Subject: Folding pliers multitool for anglers and campers

Hello,

We sell fishing and camping gear and want our own pocket multitool built around spring-opened needle-nose pliers. Our customers unhook fish, cut wire traces, clean the catch and mend gear with wet hands, and today they carry four or five tools for it. We expect to sell 50,000 a year. It has to reach us at no more than €8 apiece, packed.

Folded, it must fit a belt pouch of 125 x 50 x 25 mm and weigh no more than 220 g.

The pliers should open by themselves to at least 15 mm at the tips, and closing them empty should take less than 10 N. A firm squeeze is 300 N. It must leave no permanent bend, and give at least 450 N at the tips and 1.3 kN anywhere along the wire cutter. The usual wire is 1 mm stainless trace. The handles must stay where they are put.

Besides the pliers, the tool must:
- cut rope and food, with at least 40 mm of edge, and trim bait with a slimmer blade
- scale fish and touch up hooks
- open cans and bottles with 26 mm crown corks
- drive slotted screws (tips 0.5 x 3 and 1 x 5.5 mm, ISO 2380) and PH1 cross-recess screws; 1.3 N m is enough for the PH1 and the larger slotted size

All of these must be reachable while the pliers are folded away, with a fingernail and no more than 25 N. The main knife must stand 100 N at its point in the cutting direction. Count on 5,000 openings of each implement.

The tool gets wet with fresh water and now and then salt spray. Owners will rinse, wipe and oil it, but not take it apart.

Please send us a proposal.

Kind regards,
Purchasing, outdoor range

**Design reasoning**

## What a 300 N hand does to a pocket tool

The centre of the hand lies about 85 mm behind the jaw pivot. With 46.5 mm jaws, the tips get 300 x 85 / 46.5 = 548 N. The far end of the cutter, 17 mm out, gets 300 x 85 / 17 = 1.5 kN.

For strength I put the work 2 mm short of the tips: 300 x 85 / 44.5 = 573 N on each jaw.

The handles fold, so each also needs a stop. The hand is about 65 mm behind the handle's pivot, which makes 300 x 0.0653 = 19.6 N m to hold there. This is the hardest load in the tool.

## Jaws out of one edge, implements out of the other

The implements must open while the pliers are folded. So the jaws enter each handle through its back, and the implements leave through the opposite edge. Neither long edge can be closed, which settles the handle: two flat plates, joined by a short bracket at the front and by the implement pivot at the rear.

| Choice | Taken | Alternative | Why it loses |
|---|---|---|---|
| Handle | Two 1.5 mm plates on a bracket | One folded channel | Its web closes the edge that the jaws or the implements need |
| Plates | Aluminium, 1.5 mm | Steel, 1.5 or 0.8 mm | At 1.5 mm the tool weighs 245 g, 25 g too much; at 0.8 mm the threads need collars drawn outward, which make left and right plates |
| Implements | Four in each handle | All eight in one | 16.4 mm of implements, nine 0.8 mm spacers, a 0.8 mm washer and two plates make 27.4 mm; the pouch allows 25 |
| Plier halves | Two alike, half-lapped at the hub | Flat stampings side by side | The jaws would pass each other instead of meeting |
| Holding implements open | One leaf spring per handle | A lock for each | Eight more mechanisms at an €8 price |

The width follows from the stack. Each handle carries 8.2 mm of implements, five spacers (4 mm) and a wave washer (0.8 mm): 13 mm between plates, 16 mm over them. Grips bring it to 21.8 mm.

The long implements lie next to the plates and the short ones in the middle. The long ones' inner faces are at least 3.7 mm off the middle, so the 7 mm thick jaws fold in between them.

The pivots of a handle are 92 mm apart. The folded jaws reach 67 mm back from the front one, and the longest implement reaches 64.5 mm forward from the rear one.

## Pliers that open themselves

Each half is 7 mm thick, thinning to 2.4 mm at the tip. The weakest jaw section is at a coarse groove 25.3 mm from the rivet, 5.4 x 5.4 mm: 573 x 19.2 / 26.7 mm³ = 410 MPa. Steel 420 at 50 HRC carries that with a wide margin, though the sharp groove root raises it locally.

A compression coil sits in blind holes between the tangs. With 0.6 mm wire, 3.7 mm mean diameter and 13 working turns its rate is about 1.7 N/mm. It is 21 mm long free and 18.1 mm with the jaws open, so it stays preloaded and cannot drop out. Shut, it pushes with about 16 N at 17 mm from the rivet, or 3.2 N at the hand.

The heel of each jaw meets the other tang at 23°. The tips then stand 2 x 46.5 x sin 11.5° = 18.5 mm apart.

## A stop that carries 2.4 kN

The bracket's web ends in a tongue that butts against a shoulder of the tang, 8.3 mm from the pivot: 19.6 N m / 8.3 mm = 2.4 kN. The tongue is 5.5 x 1.5 mm, so it sees about 290 MPa. The bracket is hardened to 50 HRC.

The bracket passes the moment to the plates through the front barrel and a cross pin 16.9 mm away: 1.16 kN, or 580 N on each 3 mm tenon, 82 MPa in shear. The plates bend most at the pin's holes: 300 x 48.8 / 2 / 42 mm³, about 170 MPa. Their aluminium yields at about 260 MPa, though the edges of the holes see more than the average.

A boss in each bracket cheek fills the space between the 7 mm tang and the 13 mm handle. The front barrel is 0.4 mm shorter than the handle is wide, so its screw squeezes the bosses on the tang. At 800 N, friction is 2 x 0.15 x 800 x 3.3 mm = 0.8 N m, which keeps a handle where it is put.

As a handle folds, the front edge of its leaf spring meets the jaw's back and presses the jaws together against the coil. With both folded, the grips meet back to back while the jaws still stand 5.5° apart.

## One leaf for four implements

All implements share one base: an R6.6 round with two flats. The 1.2 mm leaf rests on one flat when they are stowed and drops on the other after half a turn. The open corner stands 0.2 mm above the leaf as it lies on the stowed bases, so an open implement carries the whole leaf and a plain unslit strip will do.

The leaf's end is the stop. 100 N at the knife's point, 59 mm out, puts 5.9 N m / 6.4 mm = 0.92 kN on it. The shoulder is undercut, so that the leaf cannot jump it. The leaf's front tabs pass the push to notches in the plates. The knife lies 4.7 mm off the middle and the notches 7.25 mm, so the nearer notch takes 82%: 0.76 kN / (1.05 x 1.5 mm²), about 480 MPa. I estimate that the aluminium bears 390 MPa there, which is only 4.8 N m at the knife.

The leaf bends most beside its middle tabs, so these grow out of R3 reliefs. 5,000 openings of four implements are 40,000 lifts. I estimate 75,000 at the worst tolerances, still to be tested. The middle tabs also press outward on the plates, with about 180 N at each window. The windows are only 5 mm wide, so the aluminium strip beside each sees about 120 MPa; it belongs in the same test.

The spacers cannot turn, so one implement does not drag out the next. The rear screw seats on its barrel, and only the wave washer presses the stack.

## Materials and processes at 50,000 a year

The price favours repeated pieces: one forging for both halves, one die for four plates, one mould for both grips.

| Piece | Material | Process and what it asks |
|---|---|---|
| Plier half | 420, 50 HRC | Drop forged, machined, ground; flat parting, stock on working faces |
| Jaw rivet | 304 | Cold headed, spun flush; soft wire |
| Opening spring | 301 spring wire | Coiled, closed ends |
| Side plates | Aluminium 6082-T6 | Progressive die; tapped, then anodised |
| Stop bracket | 420, 50 HRC | Progressive die; reliefs beside the tongue |
| Leaf spring | Hard 301 strip | Progressive die; shallow bend across the grain |
| Spacers | 304 | Blanked, tumbled |
| Implements | 420, 50 to 55 HRC | Blanked, grooves milled, hardened, bevels ground |
| Grips | ABS | Moulded, one slide for channel and slot; draft |
| Pivot barrels | 23MnB4, blackened | Cold headed, tapped |
| Cross pins | C10C, blackened | Cold headed, ends spun over |

The four plates weigh 23 g in aluminium and would weigh 66 g in steel, so the tool comes to 245 - 66 + 23 = 202 g.

ABS is enough for the grips because the plates carry the bending. Bought: M3 and M2.5 wafer-head screws with locking patch, and wave washers.

## Building it from the rivet and the rear barrels

1. Lay the halves together with the coil in its holes; set the rivet.
2. Stand a rear barrel head down. Add a plate, the stack, cross pin, bracket and leaf. A jig holds the leaf bent until the second plate is on.
3. Fit the rear screw and spin the pin's ends.
4. Slide each handle over its tang, fit the front barrel and set the friction with its screw.
5. Push on the grips, drive eight screws, and oil.

## Check against the brief

| Target | Verdict |
|---|---|
| Folded 125 x 50 x 25 mm | Met: 110 x about 43 x 21.8 mm |
| 220 g | Met: about 202 g, which leaves 18 g for two blade locks |
| Opens to 15 mm | Met when clean: 18.5 mm; with dirt in the joint to be tested |
| Closing under 10 N | Met: 3.2 N plus friction |
| 450 N at tips, 1.3 kN at cutter | Met: 548 N; 1.5 kN at the cutter's far end |
| 300 N without set | Not shown yet: average stresses stay below yield, but those at the groove roots and the plates' holes must be worked out, then tested |
| 1 mm trace wire | To be tested |
| Handles stay put | To be tested; set at assembly |
| Reachable when folded | Met for all eight |
| Nail force 25 N | To be tested; estimate 10 to 19 N |
| Knife edge 40 mm | Met: 46 mm |
| Slimmer blade for bait | Met: 6.2 mm deep, the knife 11.8 mm |
| 100 N at knife point | Missed by estimate: it takes 5.9 N m, and the stop bears 4.8 N m |
| Cans, corks, scales, hooks | To be tested |
| Slotted tips | Sizes met; torque to be tested |
| PH1 at 1.3 N m | To be tested; twisting estimated to begin at 2 to 3 N m |
| 5,000 openings | To be tested |
| Water and salt spray | Open: the plates need a liner or another material, then a test |
| €8 | Not costed; shared pieces and ABS serve it, two blade locks add to it |

What must change before release:
- **Missed: a knife that cannot fold onto the hand.** About 6 N on the back of its point folds it, onto the fingers if they are in the way. The knife and the slender blade each need a lock, which the model doesn't have. Still to be worked out are where a catch fits beside the stack, how a wet thumb frees it and what it costs. Some countries restrict the carrying of locking knives, so I also need to know where you will sell the tool. The locks must then be tested, and the tool weighed with them.
- **Missed: the knife's stop.** The front notches need more bearing area, or the middle tabs must share the push. Then 100 N at the point can be tested.
- **Open: salt on the plates.** Steel wears through the anodising where it rubs on them, and salt left there will pit the aluminium. Those places need a liner, or the plates another material.
- **Open: dirt in the jaw joint.** The coil is light, about 1 N at the hand with the jaws open, so dirt can hold them partly shut. If tests confirm it, the coil must be stronger; the 10 N limit leaves room.

Trade-offs I accept:
- The cross driver is cut from flat stock, so two of its wings are short.
- Blackened steel pivots and screws rely on the owner's oil.

design.py (build123d, millimetres) builds the pieces and their assembly, and ends with product, the parts list, where each made piece names the folder of its shop programs. Its other words: bodies: what moves as one, the first standing still; joins: how the copies of a body hold; joints: a tree, each at 0 in the pose drawn; after: joints that move first; holds_by: the pair that keeps a setting, or hand, or load; flexible: thin and springy; stops: copies that meet at the end of a range; followers: pushed along until they touch; springs: their two ends; order: each copy with the way it comes from, and how far; show: about six seconds of the product at work; stands: false if it is held, hung or bolted down; limbs: a latch, tab or flap that bends as part of its piece; yearly: how many are made in a year; spec: the ratings, loads, sizes and flows of such a product.

FILE: design.py
"""Folding multitool: spring-opened pliers, two plate handles with grips, eight implements."""
from math import acos, asin, atan2, cos, degrees, hypot, radians, sin, tan

from build123d import *


# Plier half. Origin on the rivet, x along the shut jaws; jaw on +y, tang on -y, hub on +z.
JAW_T, JAW_L, TIP_T = 7, 46.5, 2.4
TAPER_FROM = 14
JAW_OPEN = 23
JAW_BACK = [(JAW_L, 2.4, 0.8), (19, 10.5, 20)]
HUB_R, LAP_R, TANG_LAP_R = 10, 10.6, 12
LAP_GAP = 0.02  # each lap face lies this far off the middle plane
CORNER_R = 1.6  # inside corners of the outline
TANG_X, TANG_Y, TANG_SLOPE, TANG_INSIDE = -19.7, 10.6, 18, 1.3
CUTTER_FROM, CUTTER_TO, CUTTER_OVERLAP, CUTTER_ANGLE = 10.4, 17, 0.4, 50
HOLLOW = [(CUTTER_TO + 0.7, 3, 0), (25.5, 2.7, 14), (32, 0, 0)]
GROOVE_ANGLE, GROOVE_W = 120, 5
PIPE_GROOVES = [(20.3, 3.7), (22.8, 3.5), (25.3, 3.2), (27.8, 2.5), (30.3, 1.5)]
FINE_FROM, FINE_PITCH, FINE_COUNT, FINE_DEPTH = 32.8, 1.15, 12, 0.3
BORE = 5
RIVET_BORE, RIVET_D, RIVET_HEAD, RIVET_SINK = 6.5, 6.4, 7.9, 8  # countersunk at both ends

# Opening spring and its blind holes
COIL_D, COIL_WIRE, COIL_TURNS, COIL_FREE = 4.3, 0.6, 13, 21
SEAT_X, SEAT_Y, SEAT_D, SEAT_LEAN = -16.9, -5.8, 4.8, 6
DRILL_POINT = 118

# Handle: two side plates on a stop bracket. Origin on the tang pivot, x toward the jaws, y toward the grip, z across.
SHEET = 1.5
CHEEK_R, BOSS_D, BOSS_H = 7, 8, 1.5  # a boss pressed into each cheek of the bracket bears on the tang
INSIDE = JAW_T + 2 * (BOSS_H + SHEET)
OUTSIDE = INSIDE + 2 * SHEET
SPAN, SPLAY = 92, 12
NOSE_R, BACK = 7.6, 8
PIN_AT, PIN_HEAD_D, PIN_HEAD_H = (-16.5, -3.7), 4, 1
PIN_BORE, TENON_BORE, PLAY = 4, 3.1, 0.1  # the pin's body lies in the bracket, its shoulders between the plates
SCREWS = [(-24.9, 3.6), (-62.3, 1.3)]
SCREW_D, SCREW_PITCH, SCREW_L, SCREW_SHORT = 2.5, 0.45, 2.5, 0.35  # the tip stays short of the plate's inner face
SCREW_HEAD_D, SCREW_HEAD_H = 7, 1
RELIEF = [(-29, BACK, 3), (-33, 4.5, 3), (-50, 4.5, 3), (-54, BACK, 3)]  # lightens the plate under the grip
PLATE = [(0, -NOSE_R, 0), (0, 5.5, 0), (-10, 5.5, 6), (-17, BACK, 6), *RELIEF, (-98, BACK, 11), (-105.5, -NOSE_R, 5),
         (-73, -NOSE_R, 2), (-68.5, -4.8, 6), (-61, -4.8, 8), (-55.5, -NOSE_R, 4)]
WEB_Y, WEB_FROM, WEB_TO, TONGUE_END, BEND_R = -9, -21.5, -7, 1, 2.25
BEND_Y, WEB_FLAT = WEB_Y + SHEET + BEND_R, INSIDE / 2 - SHEET - BEND_R
CHEEK_KNEE = -14
SLIT_END, SLIT_ANGLE = 2.8, 46  # the round end of each slit spans this angle each way from the middle of its bend
SIDES = Pos(), Rot(0, 180, 0)

# Leaf spring of hard-rolled strip, which springs back from 0.7% strain and works at 0.5%. Origin on the rear pivot, axes as the handle's.
# Its tail is the implements' detent, its end their stop, and its front shuts the jaws as the handle folds.
LEAF_T, LEAF_W, LEAF_Y, LEAF_SLOPE, LEAF_BEND_R = 1.2, 12.6, 5, 6, 5
LEAF_TAIL, LEAF_FREE, LEAF_DROP = 3, 5.3, 3.4  # overhang past the pivot; degrees from the round of a base down to free, and to the stowed flats
TABS, TAB_W, TAB_PLAY = (19.5, 30.5), 3, 0.15  # a window and a notch in each plate take the tabs
ROOT_R, LEAF_NECK = 3, 10.6  # the middle tabs stand where the leaf bends most, and grow out of round reliefs
WINDOW_W, WINDOW_H, SEAT_R = 5, 2, 0.5
LEAF_FRONT = TABS[1] + TAB_W / 2
ROOTS = [(TABS[0] + along * (TAB_W / 2 + ROOT_R), side * (LEAF_NECK / 2 + ROOT_R)) for along in (-1, 1) for side in (-1, 1)]

# Grip, in the handle's axes
GRIP_TOP, CROWN_X, CROWN_R = 11.6, -53, 1200
GRIP_SECTION = [(0, GRIP_TOP, 0), (9.9, GRIP_TOP - 0.55, 3.6), (10.8, -7, 0), (0, -7, 0)]
GRIP_SIDE = [(-3, 16, 0), (-0.6, 8.9, 1.2), (-5.5, 6.5, 6), (-24, 4.2, 0), (-26, 1.7, 0), (-62, 0.8, 0),
             (-79, 3, 14), (-87, 9, 1.2), (-84, 16, 0)]
LOBE_R, LOBE_BLEND, FLANK_BEVEL = 5.9, 4, 12
RIB_H, RIB_W, RIB_X, RIB_PITCH, RIB_SLANT = 0.55, 5.8, -14.9, 11.85, 32
RIB_FEET = [8.6, 6, 3.6, 2.6, 2.2, 3.2]
SLOT_W, SLOT_END, BRIDGE_END, DRAFT = 8, -67.5, -83, 1
GRIP_PLAY, GRIP_HOLE = 0.05, 2.9  # the screws take up the play and clamp the flanks to the plates
SCREW_SEAT = INSIDE / 2 + SCREW_SHORT + SCREW_L

# Pivots. The front barrel is shorter than the handle is wide: its screw squeezes the bosses on the tang, 800 N for 0.8 N m.
# The rear screw seats on its barrel, and a wave washer presses the stack.
BARREL_D, FRONT_BARREL_L, REAR_BARREL_L = BORE - PLAY, OUTSIDE - 0.4, OUTSIDE
HEAD_D, HEAD_TOP_D, HEAD_H, HEAD_RIM = 9.5, 4.5, 2.8, 0.7
NOTCH_R, NOTCH_AT = 1.5, 5.1
THREAD_D, THREAD_PITCH, THREAD_L, THREAD_HOLE, PIVOT_SCREW_L = 3, 0.5, 5, 6, 4
WAVE_BORE, WAVE_D, WAVE_T, WAVE_FREE, WAVE_H = 5.1, 10, 0.25, 1.3, 0.8
SPACER_T, SPACER_R, SPACER_PLAY = 0.8, 5.2, 0.1
SPACER_ARM = [(SPACER_R, 2, 1.5), (12.5, LEAF_Y - 2.2, 1), (12.5, LEAF_Y, 1), (10.5, LEAF_Y, 1), (6, 4.3, 4)]
SPACER_TAB = [(-LEAF_TAIL - SPACER_PLAY, 4.9, 0.5), (-LEAF_TAIL - SPACER_PLAY, 7.3, 0.4), (-4.8, 6.9, 1)]  # along the leaf's tail

# Implements. Origin on the rear pivot, x along the implement, y toward the handle's back when it is stowed.
BASE_R, STOWED_FLAT, OPEN_FLAT, SPINE = 6.6, 5.9, 5.8, -7.8  # the cam, and the heights of its two corners
KICK = [(8, LEAF_Y - 0.3, 4), (11.5, LEAF_Y + 0.2, 1)]  # meets the leaf as it lies on the stowed flats
NICK_X, NICK_RIM, NICK_DEPTH, NICK_TILT, NICK_R, NICK_W = 27, 1.1, 0.55, 16, 40, 3
KNIFE_T, PLUNGE = 2, 13
KNIFE_EDGE = [(PLUNGE, 3.4), (36, 3.9), (59, 2.4)]  # stowed, the edge stays clear of the leaf's front
KNIFE_GRINDS = [(0.2, 7), (0, 20)]  # height at the edge and angle of the main bevel and of the honed edge
KNIFE = [(PLUNGE, 3.4, 0), (PLUNGE, 6, 0), (62.5, 6, 0), (49, SPINE, 26)]
SMALL_T, SMALL_L, SMALL_TIP_T, DRIVER_TAPER = 2.5, 39.5, 0.5, 7  # tip 0.5 x 3 to ISO 2380
SMALL = [(17, 1.2, 12), (SMALL_L, 0.6, 0), (SMALL_L, -2.4, 0), (21, -3.2, 1.5), (22.5, -8.8, 0.8), (19, -8.8, 1), (17, SPINE, 2)]
CAN_T, CAN_EDGE, CAN_ANGLE = 2.5, [(36, 0.5), (28, -2.6)], 40
CAN = [(13.5, 3.2, 2), (24.5, 3.6, 0.6), (24.5, 1, 0.6), (20.5, 0.6, 1.3), (20.5, CAN_EDGE[1][1], 1.3), (*CAN_EDGE[1], 0), (*CAN_EDGE[0], 0),
       (34, -5.5, 5), (29.5, -7, 0.8), (30, -8.8, 0.6), (27, -8.8, 1), (25, SPINE, 2)]
SCALER_T, SCALLOP_FROM, SCALLOP_PITCH, SCALLOPS, SCALLOP_DEPTH = 1.2, 20.3, 3.55, 10, 1.3
SCALER_TOP, SCALER_FALL = 4.7, 2.6
SCALER_TIP = [(55.5, 1.2, 3), (61.2, 3.8, 2.5), (61.2, -4.6, 2.5), (47, SPINE, 20)]
BLADE_T, BLADE_EDGE, BLADE_ANGLE = 2, [(56.5, -6.3), (14.5, -1.6)], 35  # stowed, the point lies well within the plates
BLADE = [(*BLADE_EDGE[1], 1.5), (*BLADE_EDGE[0], 0), (BLADE_EDGE[0][0] - 0.5, BLADE_EDGE[0][1] - 0.5, 0), (34, SPINE, 60)]
LIFTER_T, LIFTER_L, LIFTER_TIP_T = 2.5, 38.5, 1  # tip 1 x 5.5 to ISO 2380; the near hook goes under a 26 mm crown cork, the far lobe on top of it
LIFTER = [(14, 3.8, 3), (20.4, 3.8, 0.6), (16.2, 0.4, 1.5), (19, -3, 1.5), (27, -3, 1.5), (30.4, 3.3, 0.8), (LIFTER_L, -0.8, 0), (LIFTER_L, -6.3, 0),
          (26, -6.3, 1), (26.5, -8.8, 0.6), (23.5, -8.8, 1), (21.5, SPINE, 2)]
CROSS_T, CROSS_L, CROSS_W, CROSS_TIP, CROSS_CONE = 2.5, 40.5, 5.2, 1.2, 26.5  # flat point for a PH1 recess: the cone of ISO 8764, with square flutes
WING_T, FLUTE_SLOPE, FLUTE_L = 0.6, 5.5, 12
CROSS_NECK = CROSS_L - (CROSS_W - CROSS_TIP) / 2 / tan(radians(CROSS_CONE))
CROSS = [(15, CROSS_W / 2, 5), (CROSS_NECK, CROSS_W / 2, 0), (CROSS_L, CROSS_TIP / 2, 0), (CROSS_L, -CROSS_TIP / 2, 0), (CROSS_NECK, -CROSS_W / 2, 0),
         (14, -CROSS_W / 2, 1.5), (15.5, -8.8, 0.8), (12, -8.8, 1), (10, SPINE, 2)]
FILE_T, FILE_SPINE = 1.2, -6.4
CUT_FROM, CUT_PITCH, CUTS, CUT_DEPTH, CUT_SLANT = 35.5, 0.8, 36, 0.28, 20  # sharp teeth on the far face, out to the tip
CUT_RAKE, CUT_CLEARANCE = 12, 20
FILE = [(14, 4.6, 3), (45, 4.6, 4), (48, 2.6, 2), (51, 4.7, 4), (64.5, 2.6, 2.5), (64.5, -2.4, 2.5), (52, -6.2, 8), (48, -5, 4), (44, FILE_SPINE, 6),
        (12, FILE_SPINE, 6), (8, SPINE, 6)]


def polar(r, angle):
    return r * cos(radians(angle)), r * sin(radians(angle))


def face_up(sketch):
    face = Face(sketch.face().outer_wire(), sketch.face().inner_wires())
    return face if face.normal_at().Z > 0 else face.mirror(Plane.XY)


def outline(corners):
    """The face within corners (x, y, radius)."""
    with BuildSketch(mode=Mode.PRIVATE) as face:
        with BuildLine():
            FilletPolyline([c[:2] for c in corners], radius=[c[2] for c in corners], close=True)
        make_face()
    return face_up(face)


def bevel(start, end, z, angle, reach=60):
    """What a grinder takes off: the metal stays left of the edge and rises from z at the angle (falls, if it is negative)."""
    along = Vector(*end) - Vector(*start)
    plane = Plane((*start, z), x_dir=(-along.Y, along.X, 0), z_dir=along)
    slope, clear = tan(radians(angle)), 8 if angle > 0 else -8
    with BuildPart(mode=Mode.PRIVATE) as wedge:
        with BuildSketch(plane):
            add(outline([(-0.5, -0.5 * slope, 0), (reach, reach * slope, 0), (-0.5, reach * slope + clear, 0)]))
        extrude(amount=along.length)
    return wedge.part


def point_bevels(length, tip_t, angle, half_w=12):
    """Edges (start, end, z, angle) that thin both faces toward a tip at x = length."""
    return [((length, -half_w), (length, half_w), side * tip_t / 2, side * angle) for side in (1, -1)]


# ---------------------------------------------------------------- pliers
NOSE_TAPER = degrees(atan2((JAW_T - TIP_T) / 2, JAW_L - TAPER_FROM))
NOSE_BEVELS = point_bevels(JAW_L, TIP_T, NOSE_TAPER)
CUTTER_BEVEL = ((CUTTER_FROM, -CUTTER_OVERLAP), (HOLLOW[0][0] + 1, -CUTTER_OVERLAP), LAP_GAP, CUTTER_ANGLE)
GROOVES = PIPE_GROOVES + [(FINE_FROM + i * FINE_PITCH, FINE_DEPTH) for i in range(FINE_COUNT)]
ON_TANG = Pos(TANG_X, -TANG_Y) * Rot(180, 0, 0) * Rot(0, 0, -SPLAY)
TANG_R = HUB_R - TANG_X * sin(radians(TANG_SLOPE)) - TANG_Y * cos(radians(TANG_SLOPE))
# The heel of each jaw meets the outer edge of the other tang when the jaws are open.
HEEL_ANGLE = 90 - TANG_SLOPE + degrees(acos(HUB_R / LAP_R)) - JAW_OPEN
HEEL_NOTCH = polar(HUB_R + CORNER_R, HEEL_ANGLE + degrees(acos(((HUB_R + CORNER_R) ** 2 + LAP_R ** 2 - CORNER_R ** 2) / (2 * (HUB_R + CORNER_R) * LAP_R))))
# The spring's end rests on the cone of its hole.
SEAT_WAY = Vector(sin(radians(SEAT_LEAN)), cos(radians(SEAT_LEAN)), 0)
SEAT_TIP = Vector(SEAT_X, SEAT_Y, 0) - SEAT_WAY * COIL_D / 2 * (1 / tan(radians(DRILL_POINT / 2)) + sin(radians(JAW_OPEN / 2 - SEAT_LEAN)))
COIL_U, COIL_V, _ = (Rot(0, 0, JAW_OPEN / 2) * Pos(SEAT_X, SEAT_Y)).position
COIL_L = -2 * COIL_V


def half_outline():
    def on_tang(x, y):
        return tuple((ON_TANG * Pos(x, y)).position)[:2]

    hub_foot, tang_foot = polar(HUB_R, TANG_SLOPE - 90), Vector(TANG_X, -TANG_Y) + Vector(polar(TANG_R, TANG_SLOPE - 90))
    shoulder = on_tang(TONGUE_END, (TANG_INSIDE - TANG_Y + TONGUE_END * sin(radians(SPLAY))) / cos(radians(SPLAY)))
    with BuildSketch(mode=Mode.PRIVATE) as plan:
        Circle(HUB_R)
        add(outline([(0, -CUTTER_OVERLAP, 0), (CUTTER_TO, -CUTTER_OVERLAP, 0), (HOLLOW[0][0], HOLLOW[0][1], 0), *HOLLOW[1:], (JAW_L, 0, 0), *JAW_BACK,
                     (*HEEL_NOTCH, 0)]))
        add(outline([(0, -TANG_INSIDE, 0), (*shoulder, 0.3), (*on_tang(TONGUE_END, 0), 0), (tang_foot.X, tang_foot.Y, 0), (*hub_foot, 0)]))
        with Locations((TANG_X, -TANG_Y)):
            Circle(TANG_R)
        with Locations(HEEL_NOTCH):
            Circle(CORNER_R, mode=Mode.SUBTRACT)
        for corner in [(HUB_R, -CUTTER_OVERLAP), (-HUB_R, -TANG_INSIDE), on_tang(TONGUE_END, -TANG_R)]:
            fillet(plan.vertices().sort_by_distance((*corner, 0))[0], CORNER_R)
    return face_up(plan)


def lap_outline():
    """Where the other half's hub, necks and cutter lie."""
    with BuildSketch(mode=Mode.PRIVATE) as lap:
        Circle(TANG_LAP_R)
        Rectangle(2 * TANG_LAP_R, 4 * TANG_LAP_R, align=(Align.MIN, Align.CENTER), mode=Mode.SUBTRACT)
        Circle(LAP_R)
        with Locations((0, HOLLOW[0][1])):
            Rectangle(HOLLOW[0][0], 2 * TANG_LAP_R, align=(Align.MIN, Align.MAX))
    return face_up(lap)


def make_plier_half():
    with BuildPart() as half:
        extrude(half_outline(), JAW_T / 2, both=True)
        with BuildSketch(Plane.XY.offset(LAP_GAP)):
            add(lap_outline())
        extrude(amount=-JAW_T, mode=Mode.SUBTRACT)
        rise = GROOVE_W / 2 / tan(radians(GROOVE_ANGLE / 2))
        for x, y in GROOVES:
            with BuildSketch():
                Polygon((x, y), (x - GROOVE_W / 2, y - rise), (x - GROOVE_W / 2, -2), (x + GROOVE_W / 2, -2), (x + GROOVE_W / 2, y - rise))
            extrude(amount=JAW_T, both=True, mode=Mode.SUBTRACT)
        add([bevel(*edge) for edge in NOSE_BEVELS], mode=Mode.SUBTRACT)
        add(bevel(*CUTTER_BEVEL, reach=5), mode=Mode.SUBTRACT)
        with Locations((0, 0, JAW_T / 2)):
            CounterSinkHole(RIVET_BORE / 2, RIVET_SINK / 2, counter_sink_angle=90)
        with Locations((TANG_X, -TANG_Y)):
            Hole(BORE / 2)
        with BuildSketch(Plane(SEAT_TIP, x_dir=SEAT_WAY)):
            Polygon((0, 0), (6.5, 0), (6.5, SEAT_D / 2), (SEAT_D / 2 / tan(radians(DRILL_POINT / 2)), SEAT_D / 2))
        revolve(axis=Axis(SEAT_TIP, SEAT_WAY), mode=Mode.SUBTRACT)
    return half.part


def turned(profile):
    """A round piece from its half section (r, z)."""
    with BuildPart(mode=Mode.PRIVATE) as piece:
        with BuildSketch(Plane.XZ):
            Polygon(*profile)
        revolve(axis=Axis.Z)
    return piece.part


RIVET_FOOT = [(0, -JAW_T / 2), (RIVET_HEAD / 2, -JAW_T / 2), (RIVET_D / 2, (RIVET_HEAD - RIVET_D - JAW_T) / 2)]


def make_rivet():  # the headed end turns in the far half; the near end is spun flush into its countersink, which leaves the shank its size
    return turned([*RIVET_FOOT, (RIVET_D / 2, (JAW_T - RIVET_SINK + RIVET_D) / 2), (RIVET_SINK / 2, JAW_T / 2), (0, JAW_T / 2)])


def ring(outer, bore, height):
    with BuildPart(mode=Mode.PRIVATE) as piece:
        with BuildSketch():
            Circle(outer / 2)
            Circle(bore / 2, mode=Mode.SUBTRACT)
        extrude(amount=height)
    return piece.part


def make_opening_spring():
    return ring(COIL_D, COIL_D - 2 * COIL_WIRE, COIL_L)


# ---------------------------------------------------------------- handles
def plate_outline():
    window, notch = (x - SPAN for x in TABS)
    with BuildSketch(mode=Mode.PRIVATE) as plate:
        add(outline(PLATE))
        Circle(NOSE_R)
        fillet(plate.vertices().sort_by_distance((-5.2, 5.5, 0))[0], 2)
        with Locations((window, LEAF_Y + LEAF_T - WINDOW_H / 2)):
            RectangleRounded(WINDOW_W, WINDOW_H, SEAT_R, mode=Mode.SUBTRACT)
        with Locations((notch, LEAF_Y)):
            RectangleRounded(TAB_W + 2 * TAB_PLAY, BACK, TAB_PLAY, align=(Align.CENTER, Align.MIN), mode=Mode.SUBTRACT)
    return face_up(plate)


PLATE_HOLES = [([(0, 0), (-SPAN, 0)], BORE), ([PIN_AT], TENON_BORE)]


def make_side_plate():
    with BuildPart() as plate:
        extrude(plate_outline(), SHEET / 2, both=True)
        for places, d in [*PLATE_HOLES, (SCREWS, SCREW_D)]:
            with Locations(*places):
                Hole(d / 2)
    return plate.part


def cheek_outline():
    with BuildSketch(mode=Mode.PRIVATE) as cheek:
        Circle(CHEEK_R)
        add(outline([(0, BEND_Y, 0), (0, -BEND_Y, 0), (CHEEK_KNEE, -BEND_Y, 5), (WEB_FROM, 0, 2), (WEB_FROM, BEND_Y, 0)]))
        fillet([cheek.vertices().sort_by_distance((0, y, 0))[0] for y in (CHEEK_R, -CHEEK_R)], 2)
    return face_up(cheek)

def make_stop_bracket():
    with BuildPart() as bracket:
        with BuildSketch(Plane.XY.offset(INSIDE / 2 - SHEET), Plane.XY.offset(-INSIDE / 2)):
            add(cheek_outline())
        extrude(amount=SHEET)
        with BuildSketch(Plane.YZ.offset(WEB_FROM)):  # the web and its two bends
            with Locations((WEB_Y + INSIDE / 2, 0)):
                RectangleRounded(INSIDE, INSIDE, BEND_R + SHEET)
                RectangleRounded(INSIDE - 2 * SHEET, INSIDE - 2 * SHEET, BEND_R, mode=Mode.SUBTRACT)
            with Locations((BEND_Y, 0)):
                Rectangle(INSIDE, OUTSIDE, align=(Align.MIN, Align.CENTER), mode=Mode.SUBTRACT)
        extrude(amount=WEB_TO - WEB_FROM)
        with BuildSketch(Plane.XZ.offset(-WEB_Y)):  # the tongue, whose end is the stop against the tang
            with Locations((WEB_TO, 0)):
                Rectangle(TONGUE_END - WEB_TO, 2 * WEB_FLAT, align=(Align.MIN, Align.CENTER))
        extrude(amount=-SHEET)
        for side in SIDES:
            middle = Plane(Pos(WEB_TO, BEND_Y) * side * Pos(0, 0, WEB_FLAT) * Rot(45, 0, 0))
            for r in (BEND_R / 2, BEND_R + 1.2 * SHEET):
                with BuildSketch(middle.offset(r)):
                    Ellipse(SLIT_END, r * tan(radians(SLIT_ANGLE)))
            loft(mode=Mode.SUBTRACT)
            for z, mode in ((JAW_T / 2, Mode.ADD), (JAW_T / 2 + SHEET, Mode.SUBTRACT)):  # the boss and its hollow
                with Locations(side * Pos(0, 0, z + BOSS_H / 2)):
                    Cone(BOSS_D / 2, BOSS_D / 2 + BOSS_H, BOSS_H, mode=mode)
        for at, d in (((0, 0), BORE), (PIN_AT, PIN_BORE)):
            with Locations(at):
                Hole(d / 2)
    return bracket.part


LEAF_AXES = Rot(0, 0, -LEAF_SLOPE)
LEAF_KNEE = (BASE_R - LEAF_Y * cos(radians(LEAF_SLOPE))) / sin(radians(LEAF_SLOPE))


def on_leaf(x, y):
    """From axes that lie along the sloping tail of the leaf."""
    return tuple((LEAF_AXES * Pos(x, y)).position)[:2]

def make_leaf_spring():  # as it sits on the round of the bases; free, its tail lies LEAF_FREE degrees flatter
    top_knee = LEAF_KNEE + LEAF_T * tan(radians(LEAF_SLOPE / 2))
    with BuildPart() as leaf:
        with BuildSketch():
            add(outline([(*on_leaf(-LEAF_TAIL, BASE_R), 0), (LEAF_KNEE, LEAF_Y, LEAF_BEND_R + LEAF_T), (LEAF_FRONT, LEAF_Y, 0),
                         (LEAF_FRONT, LEAF_Y + LEAF_T, 0), (top_knee, LEAF_Y + LEAF_T, LEAF_BEND_R), (*on_leaf(-LEAF_TAIL, BASE_R + LEAF_T), 0)]))
        extrude(amount=OUTSIDE / 2, both=True)
        with BuildSketch(Plane.XZ):  # body, tabs and reliefs
            with Locations((LEAF_FRONT, 0)):
                Rectangle(LEAF_FRONT + LEAF_TAIL, LEAF_W, align=(Align.MAX, Align.CENTER))
                Rectangle(TAB_W, OUTSIDE, align=(Align.MAX, Align.CENTER))
            with Locations((TABS[0], 0)):
                Rectangle(TAB_W + 2 * ROOT_R, OUTSIDE)
            with Locations(*ROOTS):
                Circle(ROOT_R, mode=Mode.SUBTRACT)
        extrude(amount=-GRIP_TOP, mode=Mode.INTERSECT)
    return leaf.part


def grip_room(depth=20):
    """The channel that takes the plates, the slot for the jaws and the opening over the leaf."""
    with BuildPart(mode=Mode.PRIVATE) as room:
        with BuildSketch(Plane.XZ.offset(-BACK)):
            with Locations((-SPAN / 2, 0)):
                Rectangle(SPAN + 10, OUTSIDE + 2 * GRIP_PLAY)
        extrude(amount=depth, taper=-DRAFT / 2)
        with BuildSketch(Plane.XZ.offset(-GRIP_TOP - 2)):
            with Locations((SLOT_END, 0)):
                RectangleRounded(4 - SLOT_END, SLOT_W, 1, align=(Align.MIN, Align.CENTER))
            with Locations((BRIDGE_END, 0)):
                RectangleRounded(10, OUTSIDE - 1, 2, align=(Align.MAX, Align.CENTER))
        extrude(amount=GRIP_TOP + 2 - BACK, taper=-DRAFT)
    return room.part


def crowned(grow):
    """One side of the saddle, grown by the height of a rib."""
    (_, top, _), (shoulder, knee, r), (flank, foot, _), _ = GRIP_SECTION
    axis = Axis((CROWN_X, GRIP_TOP - CROWN_R, 0), (0, 0, 1))
    section = outline([(0, top + grow, 0), (shoulder + grow, knee + grow, r + grow), (flank + grow, foot, 0), (0, foot, 0)])
    with BuildPart(mode=Mode.PRIVATE) as saddle:
        revolve((Pos(CROWN_X, 0) * Rot(0, -90, 0) * section).rotate(axis, -3), axis, 6)
    return saddle.part


def make_grip():
    with BuildPart(mode=Mode.PRIVATE) as side_view:
        with BuildSketch(mode=Mode.PRIVATE) as side:
            add(outline(GRIP_SIDE))
            with Locations(*SCREWS):
                Circle(LOBE_R)
            fillet([v for v in side.vertices() if any(abs(hypot(v.X - x, v.Y - y) - LOBE_R) < 0.01 for x, y in SCREWS)], LOBE_BLEND)
        extrude(face_up(side), OUTSIDE / 2 + 0.5, taper=DRAFT)
        extrude(side_view.faces().sort_by(Axis.Z)[-1], 3, taper=FLANK_BEVEL)
    slant = tan(radians(RIB_SLANT))
    with BuildPart() as grip:
        for i, foot in enumerate(RIB_FEET):
            x = RIB_X - i * RIB_PITCH
            loft([Pos(0, 0, z) * outline([(x + d + (GRIP_TOP - y) * slant, y, r) for d, y, r in [
                (lean, GRIP_TOP + 2, 0), (lean, foot + lean, 0.8), (RIB_W - lean, foot + lean + 0.8, 0.8), (RIB_W - lean, GRIP_TOP + 2, 0)]])
                for z, lean in ((0, -0.15), (12, 0.15))])
        add(crowned(RIB_H), mode=Mode.INTERSECT)
        add(crowned(0))
        add(side_view.part, mode=Mode.INTERSECT)
        with BuildSketch(Plane.XY.offset(SCREW_SEAT)):
            with Locations(*SCREWS):
                Circle(SCREW_HEAD_D / 2 + 0.15)
        extrude(amount=3, mode=Mode.SUBTRACT)
        with Locations(*SCREWS):
            Hole(GRIP_HOLE / 2)
        mirror(about=Plane.XY)
        add(grip_room(), mode=Mode.SUBTRACT)
    return grip.part


# ---------------------------------------------------------------- fasteners
def barrel_section(length):
    """As headed, from the floor of the tap hole round to the top of the head."""
    core, r = (THREAD_D - THREAD_PITCH) / 2, BARREL_D / 2
    return [(0, THREAD_HOLE - length), (core, THREAD_HOLE - length), (core, -length), (r - 0.2, -length), (r, 0.2 - length), (r, 0),
            (HEAD_D / 2, 0), (HEAD_D / 2, HEAD_RIM), (HEAD_TOP_D / 2, HEAD_H), (0, HEAD_H)]


def make_pivot_barrel(length=FRONT_BARREL_L):
    with BuildPart() as barrel:
        add(turned(barrel_section(length)))
        with BuildSketch(Plane.XY.offset(-length)):
            Circle(THREAD_D / 2)
        extrude(amount=THREAD_L, mode=Mode.SUBTRACT)
        with PolarLocations(NOTCH_AT, 4):  # for a pin spanner
            Hole(NOTCH_R)
    return barrel.part


def make_rear_barrel():
    return make_pivot_barrel(REAR_BARREL_L)


def make_wave_washer():  # one wave, at its working height
    with BuildPart() as washer:
        with BuildSketch(Plane.XZ):
            with BuildLine():
                ends = [ThreePointArc((-WAVE_D / 2, z), (0, z + WAVE_H - WAVE_T), (WAVE_D / 2, z)).vertices() for z in (0, WAVE_T)]
                for below, above in zip(*ends):
                    Line(below, above)
            make_face()
        extrude(amount=WAVE_D, both=True)
        add(ring(WAVE_D, WAVE_BORE, 2 * WAVE_H), mode=Mode.INTERSECT)
    return washer.part


def spacer_outline():
    """Its tab stands behind the leaf's end and its arm under the leaf, so that it passes no drag from one implement to the next."""
    tab = [(*on_leaf(x, y), r) for x, y, r in SPACER_TAB]
    return outline([(-SPACER_R, 3, 4), (-SPACER_R, -SPACER_R, 5), (SPACER_R, -SPACER_R, 5), *SPACER_ARM, *tab])


def make_spacer():
    with BuildPart() as spacer:
        extrude(spacer_outline(), SPACER_T / 2, both=True)
        Hole(BORE / 2)
    return spacer.part


PIN_D, TENON_D = PIN_BORE - PLAY, TENON_BORE - PLAY
PIN_HALF = [(0, 0), (PIN_D / 2, 0), (PIN_D / 2, INSIDE / 2), (TENON_D / 2, INSIDE / 2), (TENON_D / 2, OUTSIDE / 2)]


def make_stop_pin():  # both ends are spun over the plates
    rim, top = (PIN_HEAD_D / 2, OUTSIDE / 2), (0, OUTSIDE / 2 + PIN_HEAD_H)
    with BuildPart() as pin:
        with BuildSketch(Plane.XZ):
            with BuildLine():
                Polyline(top, *PIN_HALF, rim)
                TangentArc(top, rim, tangent=(1, 0))
            make_face()
        revolve(axis=Axis.Z)
        mirror(about=Plane.XY)
    return pin.part


def wafer_screw(d, length):
    with BuildPart(mode=Mode.PRIVATE) as screw:
        add(turned([(0, -length), (d / 2, -length), (d / 2, 0), (SCREW_HEAD_D / 2, 0), (SCREW_HEAD_D / 2, SCREW_HEAD_H - 0.2),
                    (SCREW_HEAD_D / 2 - 0.2, SCREW_HEAD_H), (0, SCREW_HEAD_H)]))
        for plane in (Plane.XZ, Plane.YZ):  # cross recess PH1
            with BuildSketch(plane):
                Polygon((-1.9, SCREW_HEAD_H), (-0.5, -0.5), (0.5, -0.5), (1.9, SCREW_HEAD_H))
            extrude(amount=0.4, both=True, mode=Mode.SUBTRACT)
    return screw.part


def make_grip_screw():
    return wafer_screw(SCREW_D, SCREW_L)


def make_pivot_screw():
    return wafer_screw(THREAD_D, PIVOT_SCREW_L)


# ---------------------------------------------------------------- implements
def blank(corners):
    """The base that all implements share (cam, two detent flats, kick, stop shoulder), and the outline from kick to spine.
    Open, a corner stands 0.2 above the leaf as it lies on the stowed bases: it takes the whole leaf, which turns it to the stop with 0.2 N m.
    The shoulder is undercut by the leaf's slope, so that the leaf's end cannot jump it."""
    stowed, opened = ((-(BASE_R ** 2 - y ** 2) ** 0.5, y) for y in (STOWED_FLAT, -OPEN_FLAT))
    shoulder, root = ((LEAF_TAIL / cos(radians(LEAF_SLOPE)) + y * tan(radians(LEAF_SLOPE)), y) for y in (SPINE, -OPEN_FLAT))
    with BuildSketch(mode=Mode.PRIVATE) as plan:
        with BuildLine():
            ThreePointArc(stowed, (-BASE_R, 0), opened)
            Line(opened, stowed)
        make_face()
        add(outline([(*stowed, 0), *KICK, *corners, (*shoulder, 0), (*root, 0.3), (*opened, 0)]))
        Circle(BORE / 2, mode=Mode.SUBTRACT)
    return face_up(plan)


def nick_place(t, y=SPINE + NICK_RIM, side=1, tilt=0):
    """The middle of the cutter's upper face when it has cut a nail groove; z runs along its axis. Tilted, it leaves a crescent."""
    return Pos(NICK_X, y, side * t / 2) * Rot(side * tilt, 0, 0) * Pos(0, 0, side * (NICK_R - NICK_DEPTH)) * Rot(90, 0, 0)


def implement(plan, t, bevels=(), nick=None):
    with BuildPart(mode=Mode.PRIVATE) as piece:
        extrude(plan, t / 2, both=True)
        for edge in bevels:
            add(bevel(*edge), mode=Mode.SUBTRACT)
        if nick:
            with Locations(nick):
                Cylinder(NICK_R, NICK_W, align=(Align.CENTER, Align.CENTER, Align.MAX), mode=Mode.SUBTRACT)
    return piece.part


KNIFE_ARC = Edge.make_three_point_arc(*KNIFE_EDGE)
KNIFE_NICK = nick_place(KNIFE_T, tilt=NICK_TILT)
# Each groove faces the cutaway of the plate next to it
BLADE_NICK, SCALER_NICK = nick_place(BLADE_T, side=-1, tilt=NICK_TILT), nick_place(SCALER_T, side=-1)
FILE_NICK = nick_place(FILE_T, FILE_SPINE + NICK_RIM / 2)
SMALL_BEVELS = point_bevels(SMALL_L, SMALL_TIP_T, DRIVER_TAPER)
LIFTER_BEVELS = point_bevels(LIFTER_L, LIFTER_TIP_T, DRIVER_TAPER)
CROSS_BEVELS = point_bevels(CROSS_L, CROSS_TIP, CROSS_CONE)
CAN_BEVELS = [(*CAN_EDGE, -CAN_T / 2, CAN_ANGLE)]
BLADE_BEVELS = [(*BLADE_EDGE, BLADE_T / 2, -BLADE_ANGLE)]


def knife_blank():
    with BuildSketch(mode=Mode.PRIVATE) as plan:
        with Locations(KNIFE_ARC.arc_center):
            Circle(KNIFE_ARC.radius)
        with Locations((PLUNGE, 0)):
            Rectangle(30, 30, align=(Align.MAX, Align.CENTER))
        add(blank(KNIFE), mode=Mode.INTERSECT)
    return face_up(plan)


def make_knife():
    centre, r = KNIFE_ARC.arc_center, KNIFE_ARC.radius
    with BuildPart(mode=Mode.PRIVATE) as ground:
        for z, angle in KNIFE_GRINDS:
            slope = tan(radians(angle))
            with Locations(centre):
                add(turned([(r + 0.5, z - 0.5 * slope), (r + 0.5, KNIFE_T), (r - (KNIFE_T - z) / slope, KNIFE_T)]))
        split(bisect_by=Plane(KNIFE_ARC @ 0, z_dir=KNIFE_ARC % 0))
    with BuildPart() as knife:
        add(implement(knife_blank(), KNIFE_T, nick=KNIFE_NICK))
        add(ground.part, mode=Mode.SUBTRACT)
        add(ground.part.mirror(Plane.XY), mode=Mode.SUBTRACT)
    return knife.part


def make_small_driver():
    return implement(blank(SMALL), SMALL_T, SMALL_BEVELS)


def make_can_opener():
    return implement(blank(CAN), CAN_T, CAN_BEVELS)


def scaler_blank():
    """Rounded crests and troughs on an edge that falls toward the tip."""
    wave = [(SCALLOP_FROM + i * SCALLOP_PITCH / 2, SCALER_TOP - i * SCALLOP_PITCH / 2 * tan(radians(SCALER_FALL)) - i % 2 * SCALLOP_DEPTH, 1.2)
            for i in range(-1, 2 * SCALLOPS - 1)]
    return blank([(14, 3.8, 3), *wave, *SCALER_TIP])


def make_fish_scaler():
    return implement(scaler_blank(), SCALER_T, nick=SCALER_NICK)


def make_slender_blade():
    return implement(blank(BLADE), BLADE_T, BLADE_BEVELS, BLADE_NICK)


def make_cap_lifter():
    return implement(blank(LIFTER), LIFTER_T, LIFTER_BEVELS)


FLUTE_PLANE = Pos(CROSS_L, 0, WING_T / 2) * Rot(0, FLUTE_SLOPE, 0)
FLUTE_WALL = [(x, WING_T / 2 - x * tan(radians(FLUTE_SLOPE))) for x in (2, -FLUTE_L)]


def make_cross_driver():
    with BuildPart() as driver:
        add(implement(blank(CROSS), CROSS_T, CROSS_BEVELS))
        with BuildSketch(Plane(FLUTE_PLANE), Plane(Rot(180, 0, 0) * FLUTE_PLANE)):
            Polygon(*FLUTE_WALL, (-FLUTE_L, CROSS_W), (2, CROSS_W))
            mirror(about=Plane.XZ)
        extrude(amount=CROSS_T, mode=Mode.SUBTRACT)
    return driver.part


CUT_ROOT = Pos(CUT_FROM, 0, FILE_T / 2 - CUT_DEPTH) * Rot(0, 0, CUT_SLANT)


def make_file():
    front, back = -CUT_DEPTH * tan(radians(CUT_RAKE)), CUT_DEPTH / tan(radians(CUT_CLEARANCE))
    with BuildPart() as file:
        add(implement(blank(FILE), FILE_T, nick=FILE_NICK))
        with BuildSketch(Plane(CUT_ROOT * Rot(90, 0, 0))):
            with GridLocations(CUT_PITCH, 0, CUTS, 1, align=Align.MIN):
                Polygon((0, 0), (back, CUT_DEPTH), (front, CUT_DEPTH))
        extrude(amount=20, both=True, mode=Mode.SUBTRACT)
    return file.part


# ---------------------------------------------------------------- pose
LEAN, HEIGHT = 47, 118.4
TOOL = Location(Plane((0, 0, HEIGHT), x_dir=(cos(radians(LEAN)), 0, sin(radians(LEAN))), z_dir=(0, -1, 0)))
FLIP = Rot(180, 0, 0)
NEAR_HALF, FAR_HALF = TOOL * Rot(0, 0, JAW_OPEN / 2), TOOL * FLIP * Rot(0, 0, JAW_OPEN / 2)
HANDLES = FAR_HALF * ON_TANG, NEAR_HALF * ON_TANG  # upper, lower
NEAR = 1, -1
REAR = Pos(-SPAN, 0)
OPENED = {"Knife": 75, "Small driver": 66, "Can opener": 78, "Fish scaler": 51, "Slender blade": 73, "Cap lifter": 72, "Cross driver": 58, "File": 57}
WAVE, SPACER = ("Wave washer", WAVE_H), ("Spacer", SPACER_T)
# What lies on each rear barrel, from the near plate to the far one; the wave washer lies between pieces that do not turn
STACKS = ([SPACER, ("Knife", KNIFE_T), SPACER, ("Small driver", SMALL_T), SPACER, ("Can opener", CAN_T), SPACER, WAVE, SPACER, ("Fish scaler", SCALER_T)],
          [SPACER, ("Slender blade", BLADE_T), SPACER, ("Cap lifter", LIFTER_T), SPACER, ("Cross driver", CROSS_T), SPACER, ("File", FILE_T), SPACER, WAVE])
PLACES = {}
STACKED = [], []  # the names of the copies in each stack
for handle_at, near, stack, copies in zip(HANDLES, NEAR, STACKS, STACKED):
    level = INSIDE / 2
    for name, t in stack:
        PLACES.setdefault(name, []).append(handle_at * REAR * Pos(0, 0, near * (level - t / 2)) * Rot(0, 0, -OPENED.get(name, 0)))
        copies.append(f"{name}-{len(PLACES[name])}")
        level -= t
FRONT_PIVOTS, REAR_PIVOTS = ([h * end * Rot(90 - 90 * near, 0, 0) for h, near in zip(HANDLES, NEAR)] for end in (Pos(), REAR))
PIVOTS = FRONT_PIVOTS + REAR_PIVOTS
HEAD_PLACES = [p * Pos(0, 0, OUTSIDE / 2) * Rot(0, 0, turn) for p, turn in zip(PIVOTS, (20, 65, 40, 65))]
PLATE_PLACES = [h * Pos(0, 0, side * near * (INSIDE + SHEET) / 2) for h, near in zip(HANDLES, NEAR) for side in (1, -1)]
SCREW_PLACES = [h * Pos(at) * side * Pos(0, 0, SCREW_SEAT) for h in HANDLES for side in SIDES for at in SCREWS]
SCREW_TURNS = [5, 65, 0, 0, 0, 0, 55, 5]

if __name__ == "__main__":
    half, plate, bracket, leaf, grip = make_plier_half(), make_side_plate(), make_stop_bracket(), make_leaf_spring(), make_grip()
    pin, barrel, rear_barrel, spacer = make_stop_pin(), make_pivot_barrel(), make_rear_barrel(), make_spacer()
    pivot_screw, grip_screw, wave = make_pivot_screw(), make_grip_screw(), make_wave_washer()
    assembly = Compound(children=[
        NEAR_HALF * half,  # Plier half-1
        FAR_HALF * half,  # Plier half-2
        TOOL * make_rivet(),  # Rivet-1
        TOOL * Pos(COIL_U, COIL_V) * Rot(-90, 0, 0) * make_opening_spring(),  # Opening spring-1
        *[at * plate for at in PLATE_PLACES],  # Side plate
        *[h * bracket for h in HANDLES],  # Stop bracket
        *[h * REAR * leaf for h in HANDLES],  # Leaf spring
        *[h * grip for h in HANDLES],  # Grip
        *[h * Pos(PIN_AT) * pin for h in HANDLES],  # Stop pin
        *[at * Rot(0, 0, turn) * grip_screw for at, turn in zip(SCREW_PLACES, SCREW_TURNS)],  # Grip screw
        *[at * barrel for at in HEAD_PLACES[:2]],  # Pivot barrel
        *[at * rear_barrel for at in HEAD_PLACES[2:]],  # Rear barrel
        *[p * FLIP * Pos(0, 0, OUTSIDE / 2) * pivot_screw for p in PIVOTS],  # Pivot screw
        *[at * Pos(0, 0, -WAVE_H / 2) * wave for at in PLACES["Wave washer"]],  # Wave washer
        *[at * spacer for at in PLACES["Spacer"]],  # Spacer
        PLACES["Knife"][0] * make_knife(),  # Knife-1
        PLACES["Small driver"][0] * make_small_driver(),  # Small driver-1
        PLACES["Can opener"][0] * make_can_opener(),  # Can opener-1
        PLACES["Fish scaler"][0] * make_fish_scaler(),  # Fish scaler-1
        PLACES["Slender blade"][0] * make_slender_blade(),  # Slender blade-1
        PLACES["Cap lifter"][0] * make_cap_lifter(),  # Cap lifter-1
        PLACES["Cross driver"][0] * make_cross_driver(),  # Cross driver-1
        PLACES["File"][0] * make_file(),  # File-1
    ])


# ---------------------------------------------------------------- product
def where(place, *xyz):
    return list((place * Pos(*xyz or (0, 0, 0))).position)


def way(place, *xyz):
    return list((place * Pos(*xyz)).position - place.position)


def made(name, material, finish, **more):
    return {name: {"folder": name.lower().replace(" ", "_"), "material": material, "finish": finish, **more}}


def put(copy, place, *xyz, travel=30):
    return {"put": [copy], "from": way(place, *xyz), "travel": travel}


def wafer(d, pitch, length, grams):
    return {"bought": f"wafer head screw M{d} x {length}, cross recess PH1, head {SCREW_HEAD_D} x {SCREW_HEAD_H}, with locking patch", "material": "steel",
            "finish": "blackened steel", "grams": grams, "threads": [{"male": True, "d": d, "pitch": pitch, "from": [0, 0, 0], "to": [0, 0, -length]}]}


def handle_steps(n):
    """Handle n is built up on its rear barrel, which stands head down. A jig holds the leaf bent until the second plate is on; then the pin is riveted."""
    p = REAR_PIVOTS[n - 1]
    layers = [f"Side plate-{2 * n - 1}", *STACKED[n - 1], f"Stop pin-{n}", f"Stop bracket-{n}", f"Leaf spring-{n}", f"Side plate-{2 * n}", f"Pivot screw-{n + 2}"]
    return [{"put": [f"Rear barrel-{n}"]}, *[put(copy, p, 0, 0, -1) for copy in layers]]

def mounting_steps(n):
    """Handle n goes onto its tang and gets its grip."""
    h, p = HANDLES[n - 1], FRONT_PIVOTS[n - 1]
    return [{"group": f"handle {n}", "steps": handle_steps(n)}, {"put": [f"@handle {n}"], "path": [way(h, -12, 0, 0), way(h, 0, 90, 0)]},
            put(f"Pivot barrel-{n}", p, 0, 0, 1), put(f"Pivot screw-{n}", p, 0, 0, -1, travel=10), put(f"Grip-{n}", h, 0, 1, 0),
            *[put(f"Grip screw-{k + 1}", SCREW_PLACES[k], 0, 0, 1, travel=10) for k in range(4 * n - 4, 4 * n)]]


def handle_body(n):
    counts = {"Side plate": 2, "Stop bracket": 1, "Leaf spring": 1, "Grip": 1, "Stop pin": 1, "Grip screw": 4, "Pivot barrel": 1, "Rear barrel": 1}
    return [*(f"{name}-{count * n - k}" for name, count in counts.items() for k in range(count)), f"Pivot screw-{n}", f"Pivot screw-{n + 2}",
            *(c for c in STACKED[n - 1] if c.split("-")[0] not in OPENED)]


def fold(gap):
    """How far a handle has folded when the front of its leaf lies on the back of the jaw, the jaws being gap degrees open."""
    (x1, y1, _), (x2, y2, _) = JAW_BACK
    taper, rest = degrees(atan2(y2 - y1, x1 - x2)), Vector(LEAF_FRONT - SPAN, LEAF_Y + LEAF_T)
    back = Vector(x1, y1).dot(Vector(polar(1, 90 - taper))) - Vector(TANG_X, TANG_Y).dot(Vector(polar(1, 90 - taper + gap)))
    return degrees(atan2(rest.Y, rest.X) - asin(back / rest.length)) + taper - gap - SPLAY


STEEL, POLISHED = "stainless steel 420", "polished stainless steel"
HANDLE_NAMES = "upper handle", "lower handle"
IMPLEMENTS = [(name, n) for n, stack in enumerate(STACKS, 1) for name, _ in stack if name in OPENED]
STOWED = {name.lower(): opened for name, opened in OPENED.items()}
# From 153 degrees on, the leaf presses the sprung jaws shut and keeps them off the implements; a handle alone folds until they are shut.
# With both folded, the grips meet back to back before that, and the jaws stand a little apart.
FOLD, FOLDED_GAP = fold(0), 5.5
FOLDED = {"jaws": JAW_OPEN - FOLDED_GAP, **{h: fold(FOLDED_GAP) for h in HANDLE_NAMES}}
SQUEEZE, HAND_AT, WORK_AT = 300, 85, JAW_L - 2  # a firm hand in newtons, and how far from the rivet hand and work lie

product = {
    "name": "Folding multitool with spring-opened pliers",
    "yearly": 50000,
    "pieces": {
        **made("Plier half", STEEL, "brushed stainless steel"),
        **made("Rivet", "stainless steel 304", "brushed stainless steel", set=True),
        **made("Opening spring", "stainless spring steel 301", "stainless steel"),
        **made("Side plate", "aluminium 6082", "aluminium"),
        **made("Stop bracket", STEEL, "stainless steel"),
        **made("Leaf spring", "stainless spring steel 301", "stainless steel"),
        **made("Grip", "ABS", "#2f3fd0 plastic"),
        **made("Pivot barrel", "bolt steel 23MnB4", "blackened steel"),
        **made("Rear barrel", "bolt steel 23MnB4", "blackened steel"),
        **made("Stop pin", "cold-heading steel C10C", "blackened steel", set=True),
        **made("Spacer", "stainless steel 304", "stainless steel"),
        **{k: v for name, _ in IMPLEMENTS for k, v in made(name, STEEL, "stainless steel" if name == "File" else POLISHED).items()},
        "Wave washer": {"bought": f"wave spring washer {WAVE_BORE} x {WAVE_D} x {WAVE_T}, one wave, free height {WAVE_FREE}, 30 N at {WAVE_H}",
                        "material": "stainless spring steel 301", "finish": "stainless steel", "grams": 0.11, "flexible": True},
        "Pivot screw": wafer(THREAD_D, THREAD_PITCH, PIVOT_SCREW_L, 0.45),
        "Grip screw": wafer(SCREW_D, SCREW_PITCH, SCREW_L, 0.35),
    },
    "bodies": {"near half": ["Plier half-1", "Rivet-1"], "far half": ["Plier half-2"],
               **{h: handle_body(n) for n, h in enumerate(HANDLE_NAMES, 1)}, **{name.lower(): [f"{name}-1"] for name, _ in IMPLEMENTS}},
    "joins": [["Rivet-1", "Plier half-1", "stake"],
              *[[f"Stop pin-{n}", f"Side plate-{2 * n - k}", "stake"] for n in (1, 2) for k in (0, 1)]],
    "joints": [
        {"name": "jaws", "type": "hinge", "on": "near half", "moves": "far half", "at": where(TOOL), "axis": way(FAR_HALF, 0, 0, -1),
         "range": [0, JAW_OPEN], "after": STOWED},
        *[{"name": h, "type": "hinge", "on": on, "moves": h, "at": where(at), "axis": way(at, 0, 0, -1), "range": [0, FOLD],
           "after": {**STOWED, "jaws": JAW_OPEN} if n == 1 else STOWED, "holds_by": [f"Stop bracket-{n}", f"Plier half-{3 - n}"]}
          for n, (h, on, at) in enumerate(zip(HANDLE_NAMES, ("far half", "near half"), HANDLES), 1)],
        *[{"name": name.lower(), "type": "hinge", "on": HANDLE_NAMES[n - 1], "moves": name.lower(), "at": where(PLACES[name][0]),
           "axis": way(PLACES[name][0], 0, 0, 1), "range": [OPENED[name] - 180, OPENED[name]],
           "holds_by": [STACKED[n - 1][STACKED[n - 1].index(f"{name}-1") - 1], f"{name}-1"],
           "after": {other.lower(): OPENED[other] for other, m in IMPLEMENTS if m != n}}
          for name, n in IMPLEMENTS],
    ],
    "stops": [
        *[{"joint": "jaws", "at": at, "between": ["Plier half-1", "Plier half-2"]} for at in (0, JAW_OPEN)],
        *[{"joint": h, "at": at, "between": [f"{stop}-{n}", f"Plier half-{half}"]}
          for n, h in enumerate(HANDLE_NAMES, 1) for at, stop, half in ((0, "Stop bracket", 3 - n), (FOLD, "Leaf spring", n))],
        *[{"joint": name.lower(), "at": at, "between": [f"{name}-1", f"leaf {n}"]}
          for name, n in IMPLEMENTS for at in (OPENED[name] - 180, OPENED[name])],
    ],
    "limbs": [{"name": f"leaf {n}", "of": f"Leaf spring-{n}", "box": [[-LEAF_TAIL, 0, -INSIDE / 2], [LEAF_KNEE, 10, INSIDE / 2]],
               "at": where(h * REAR, LEAF_KNEE, LEAF_Y + LEAF_T / 2, 0), "axis": way(h, 0, 0, 1), "range": [0, LEAF_DROP]} for n, h in enumerate(HANDLES, 1)],
    "followers": [*[{"joint": f"leaf {n}", "between": [f"leaf {n}", *(f"{name}-1" for name, m in IMPLEMENTS if m == n)], "toward": 1} for n in (1, 2)],
                  {"joint": "jaws", "between": ["Plier half-2", "Leaf spring-2"], "toward": -1}],
    "springs": [{"copy": "Opening spring-1", "from": ["near half", where(TOOL, COIL_U, COIL_V, 0)], "to": ["far half", where(TOOL, COIL_U, -COIL_V, 0)]},
                *[{"copy": f"Leaf spring-{n}", "from": [name, where(h * REAR, LEAF_FRONT, LEAF_Y, 0)], "to": [f"leaf {n}", where(h * REAR, *on_leaf(-LEAF_TAIL, BASE_R), 0)]}
                  for n, (name, h) in enumerate(zip(HANDLE_NAMES, HANDLES), 1)]],
    "order": [{"put": ["Plier half-1"]}, put("Opening spring-1", TOOL, 0, 1, 0), put("Plier half-2", TOOL, 0, 0, -1), put("Rivet-1", TOOL, 0, 0, -1),
              *mounting_steps(1), *mounting_steps(2)],
    "show": [*[{"move": {name.lower(): OPENED[name] for name, m in IMPLEMENTS if m == n}, "seconds": 0.7} for n in (1, 2)],
             *[{"move": {"jaws": at}, "seconds": 0.6} for at in (JAW_OPEN, 0, JAW_OPEN)],
             {"move": FOLDED, "seconds": 1.7}, {"move": {"knife": OPENED["Knife"] - 180}, "seconds": 1.2}],
    "spec": {"grams": 220, "loads": [*[{"joint": h, "newtons": SQUEEZE} for h in HANDLE_NAMES],
                                     *[{"on": f"Plier half-{n}", "newtons": round(SQUEEZE * HAND_AT / WORK_AT), "way": way(at, 0, 1, 0), "at": where(at, WORK_AT, 0, 0)}
                                       for n, at in enumerate((NEAR_HALF, FAR_HALF), 1)]]},
    "stands": False,
}
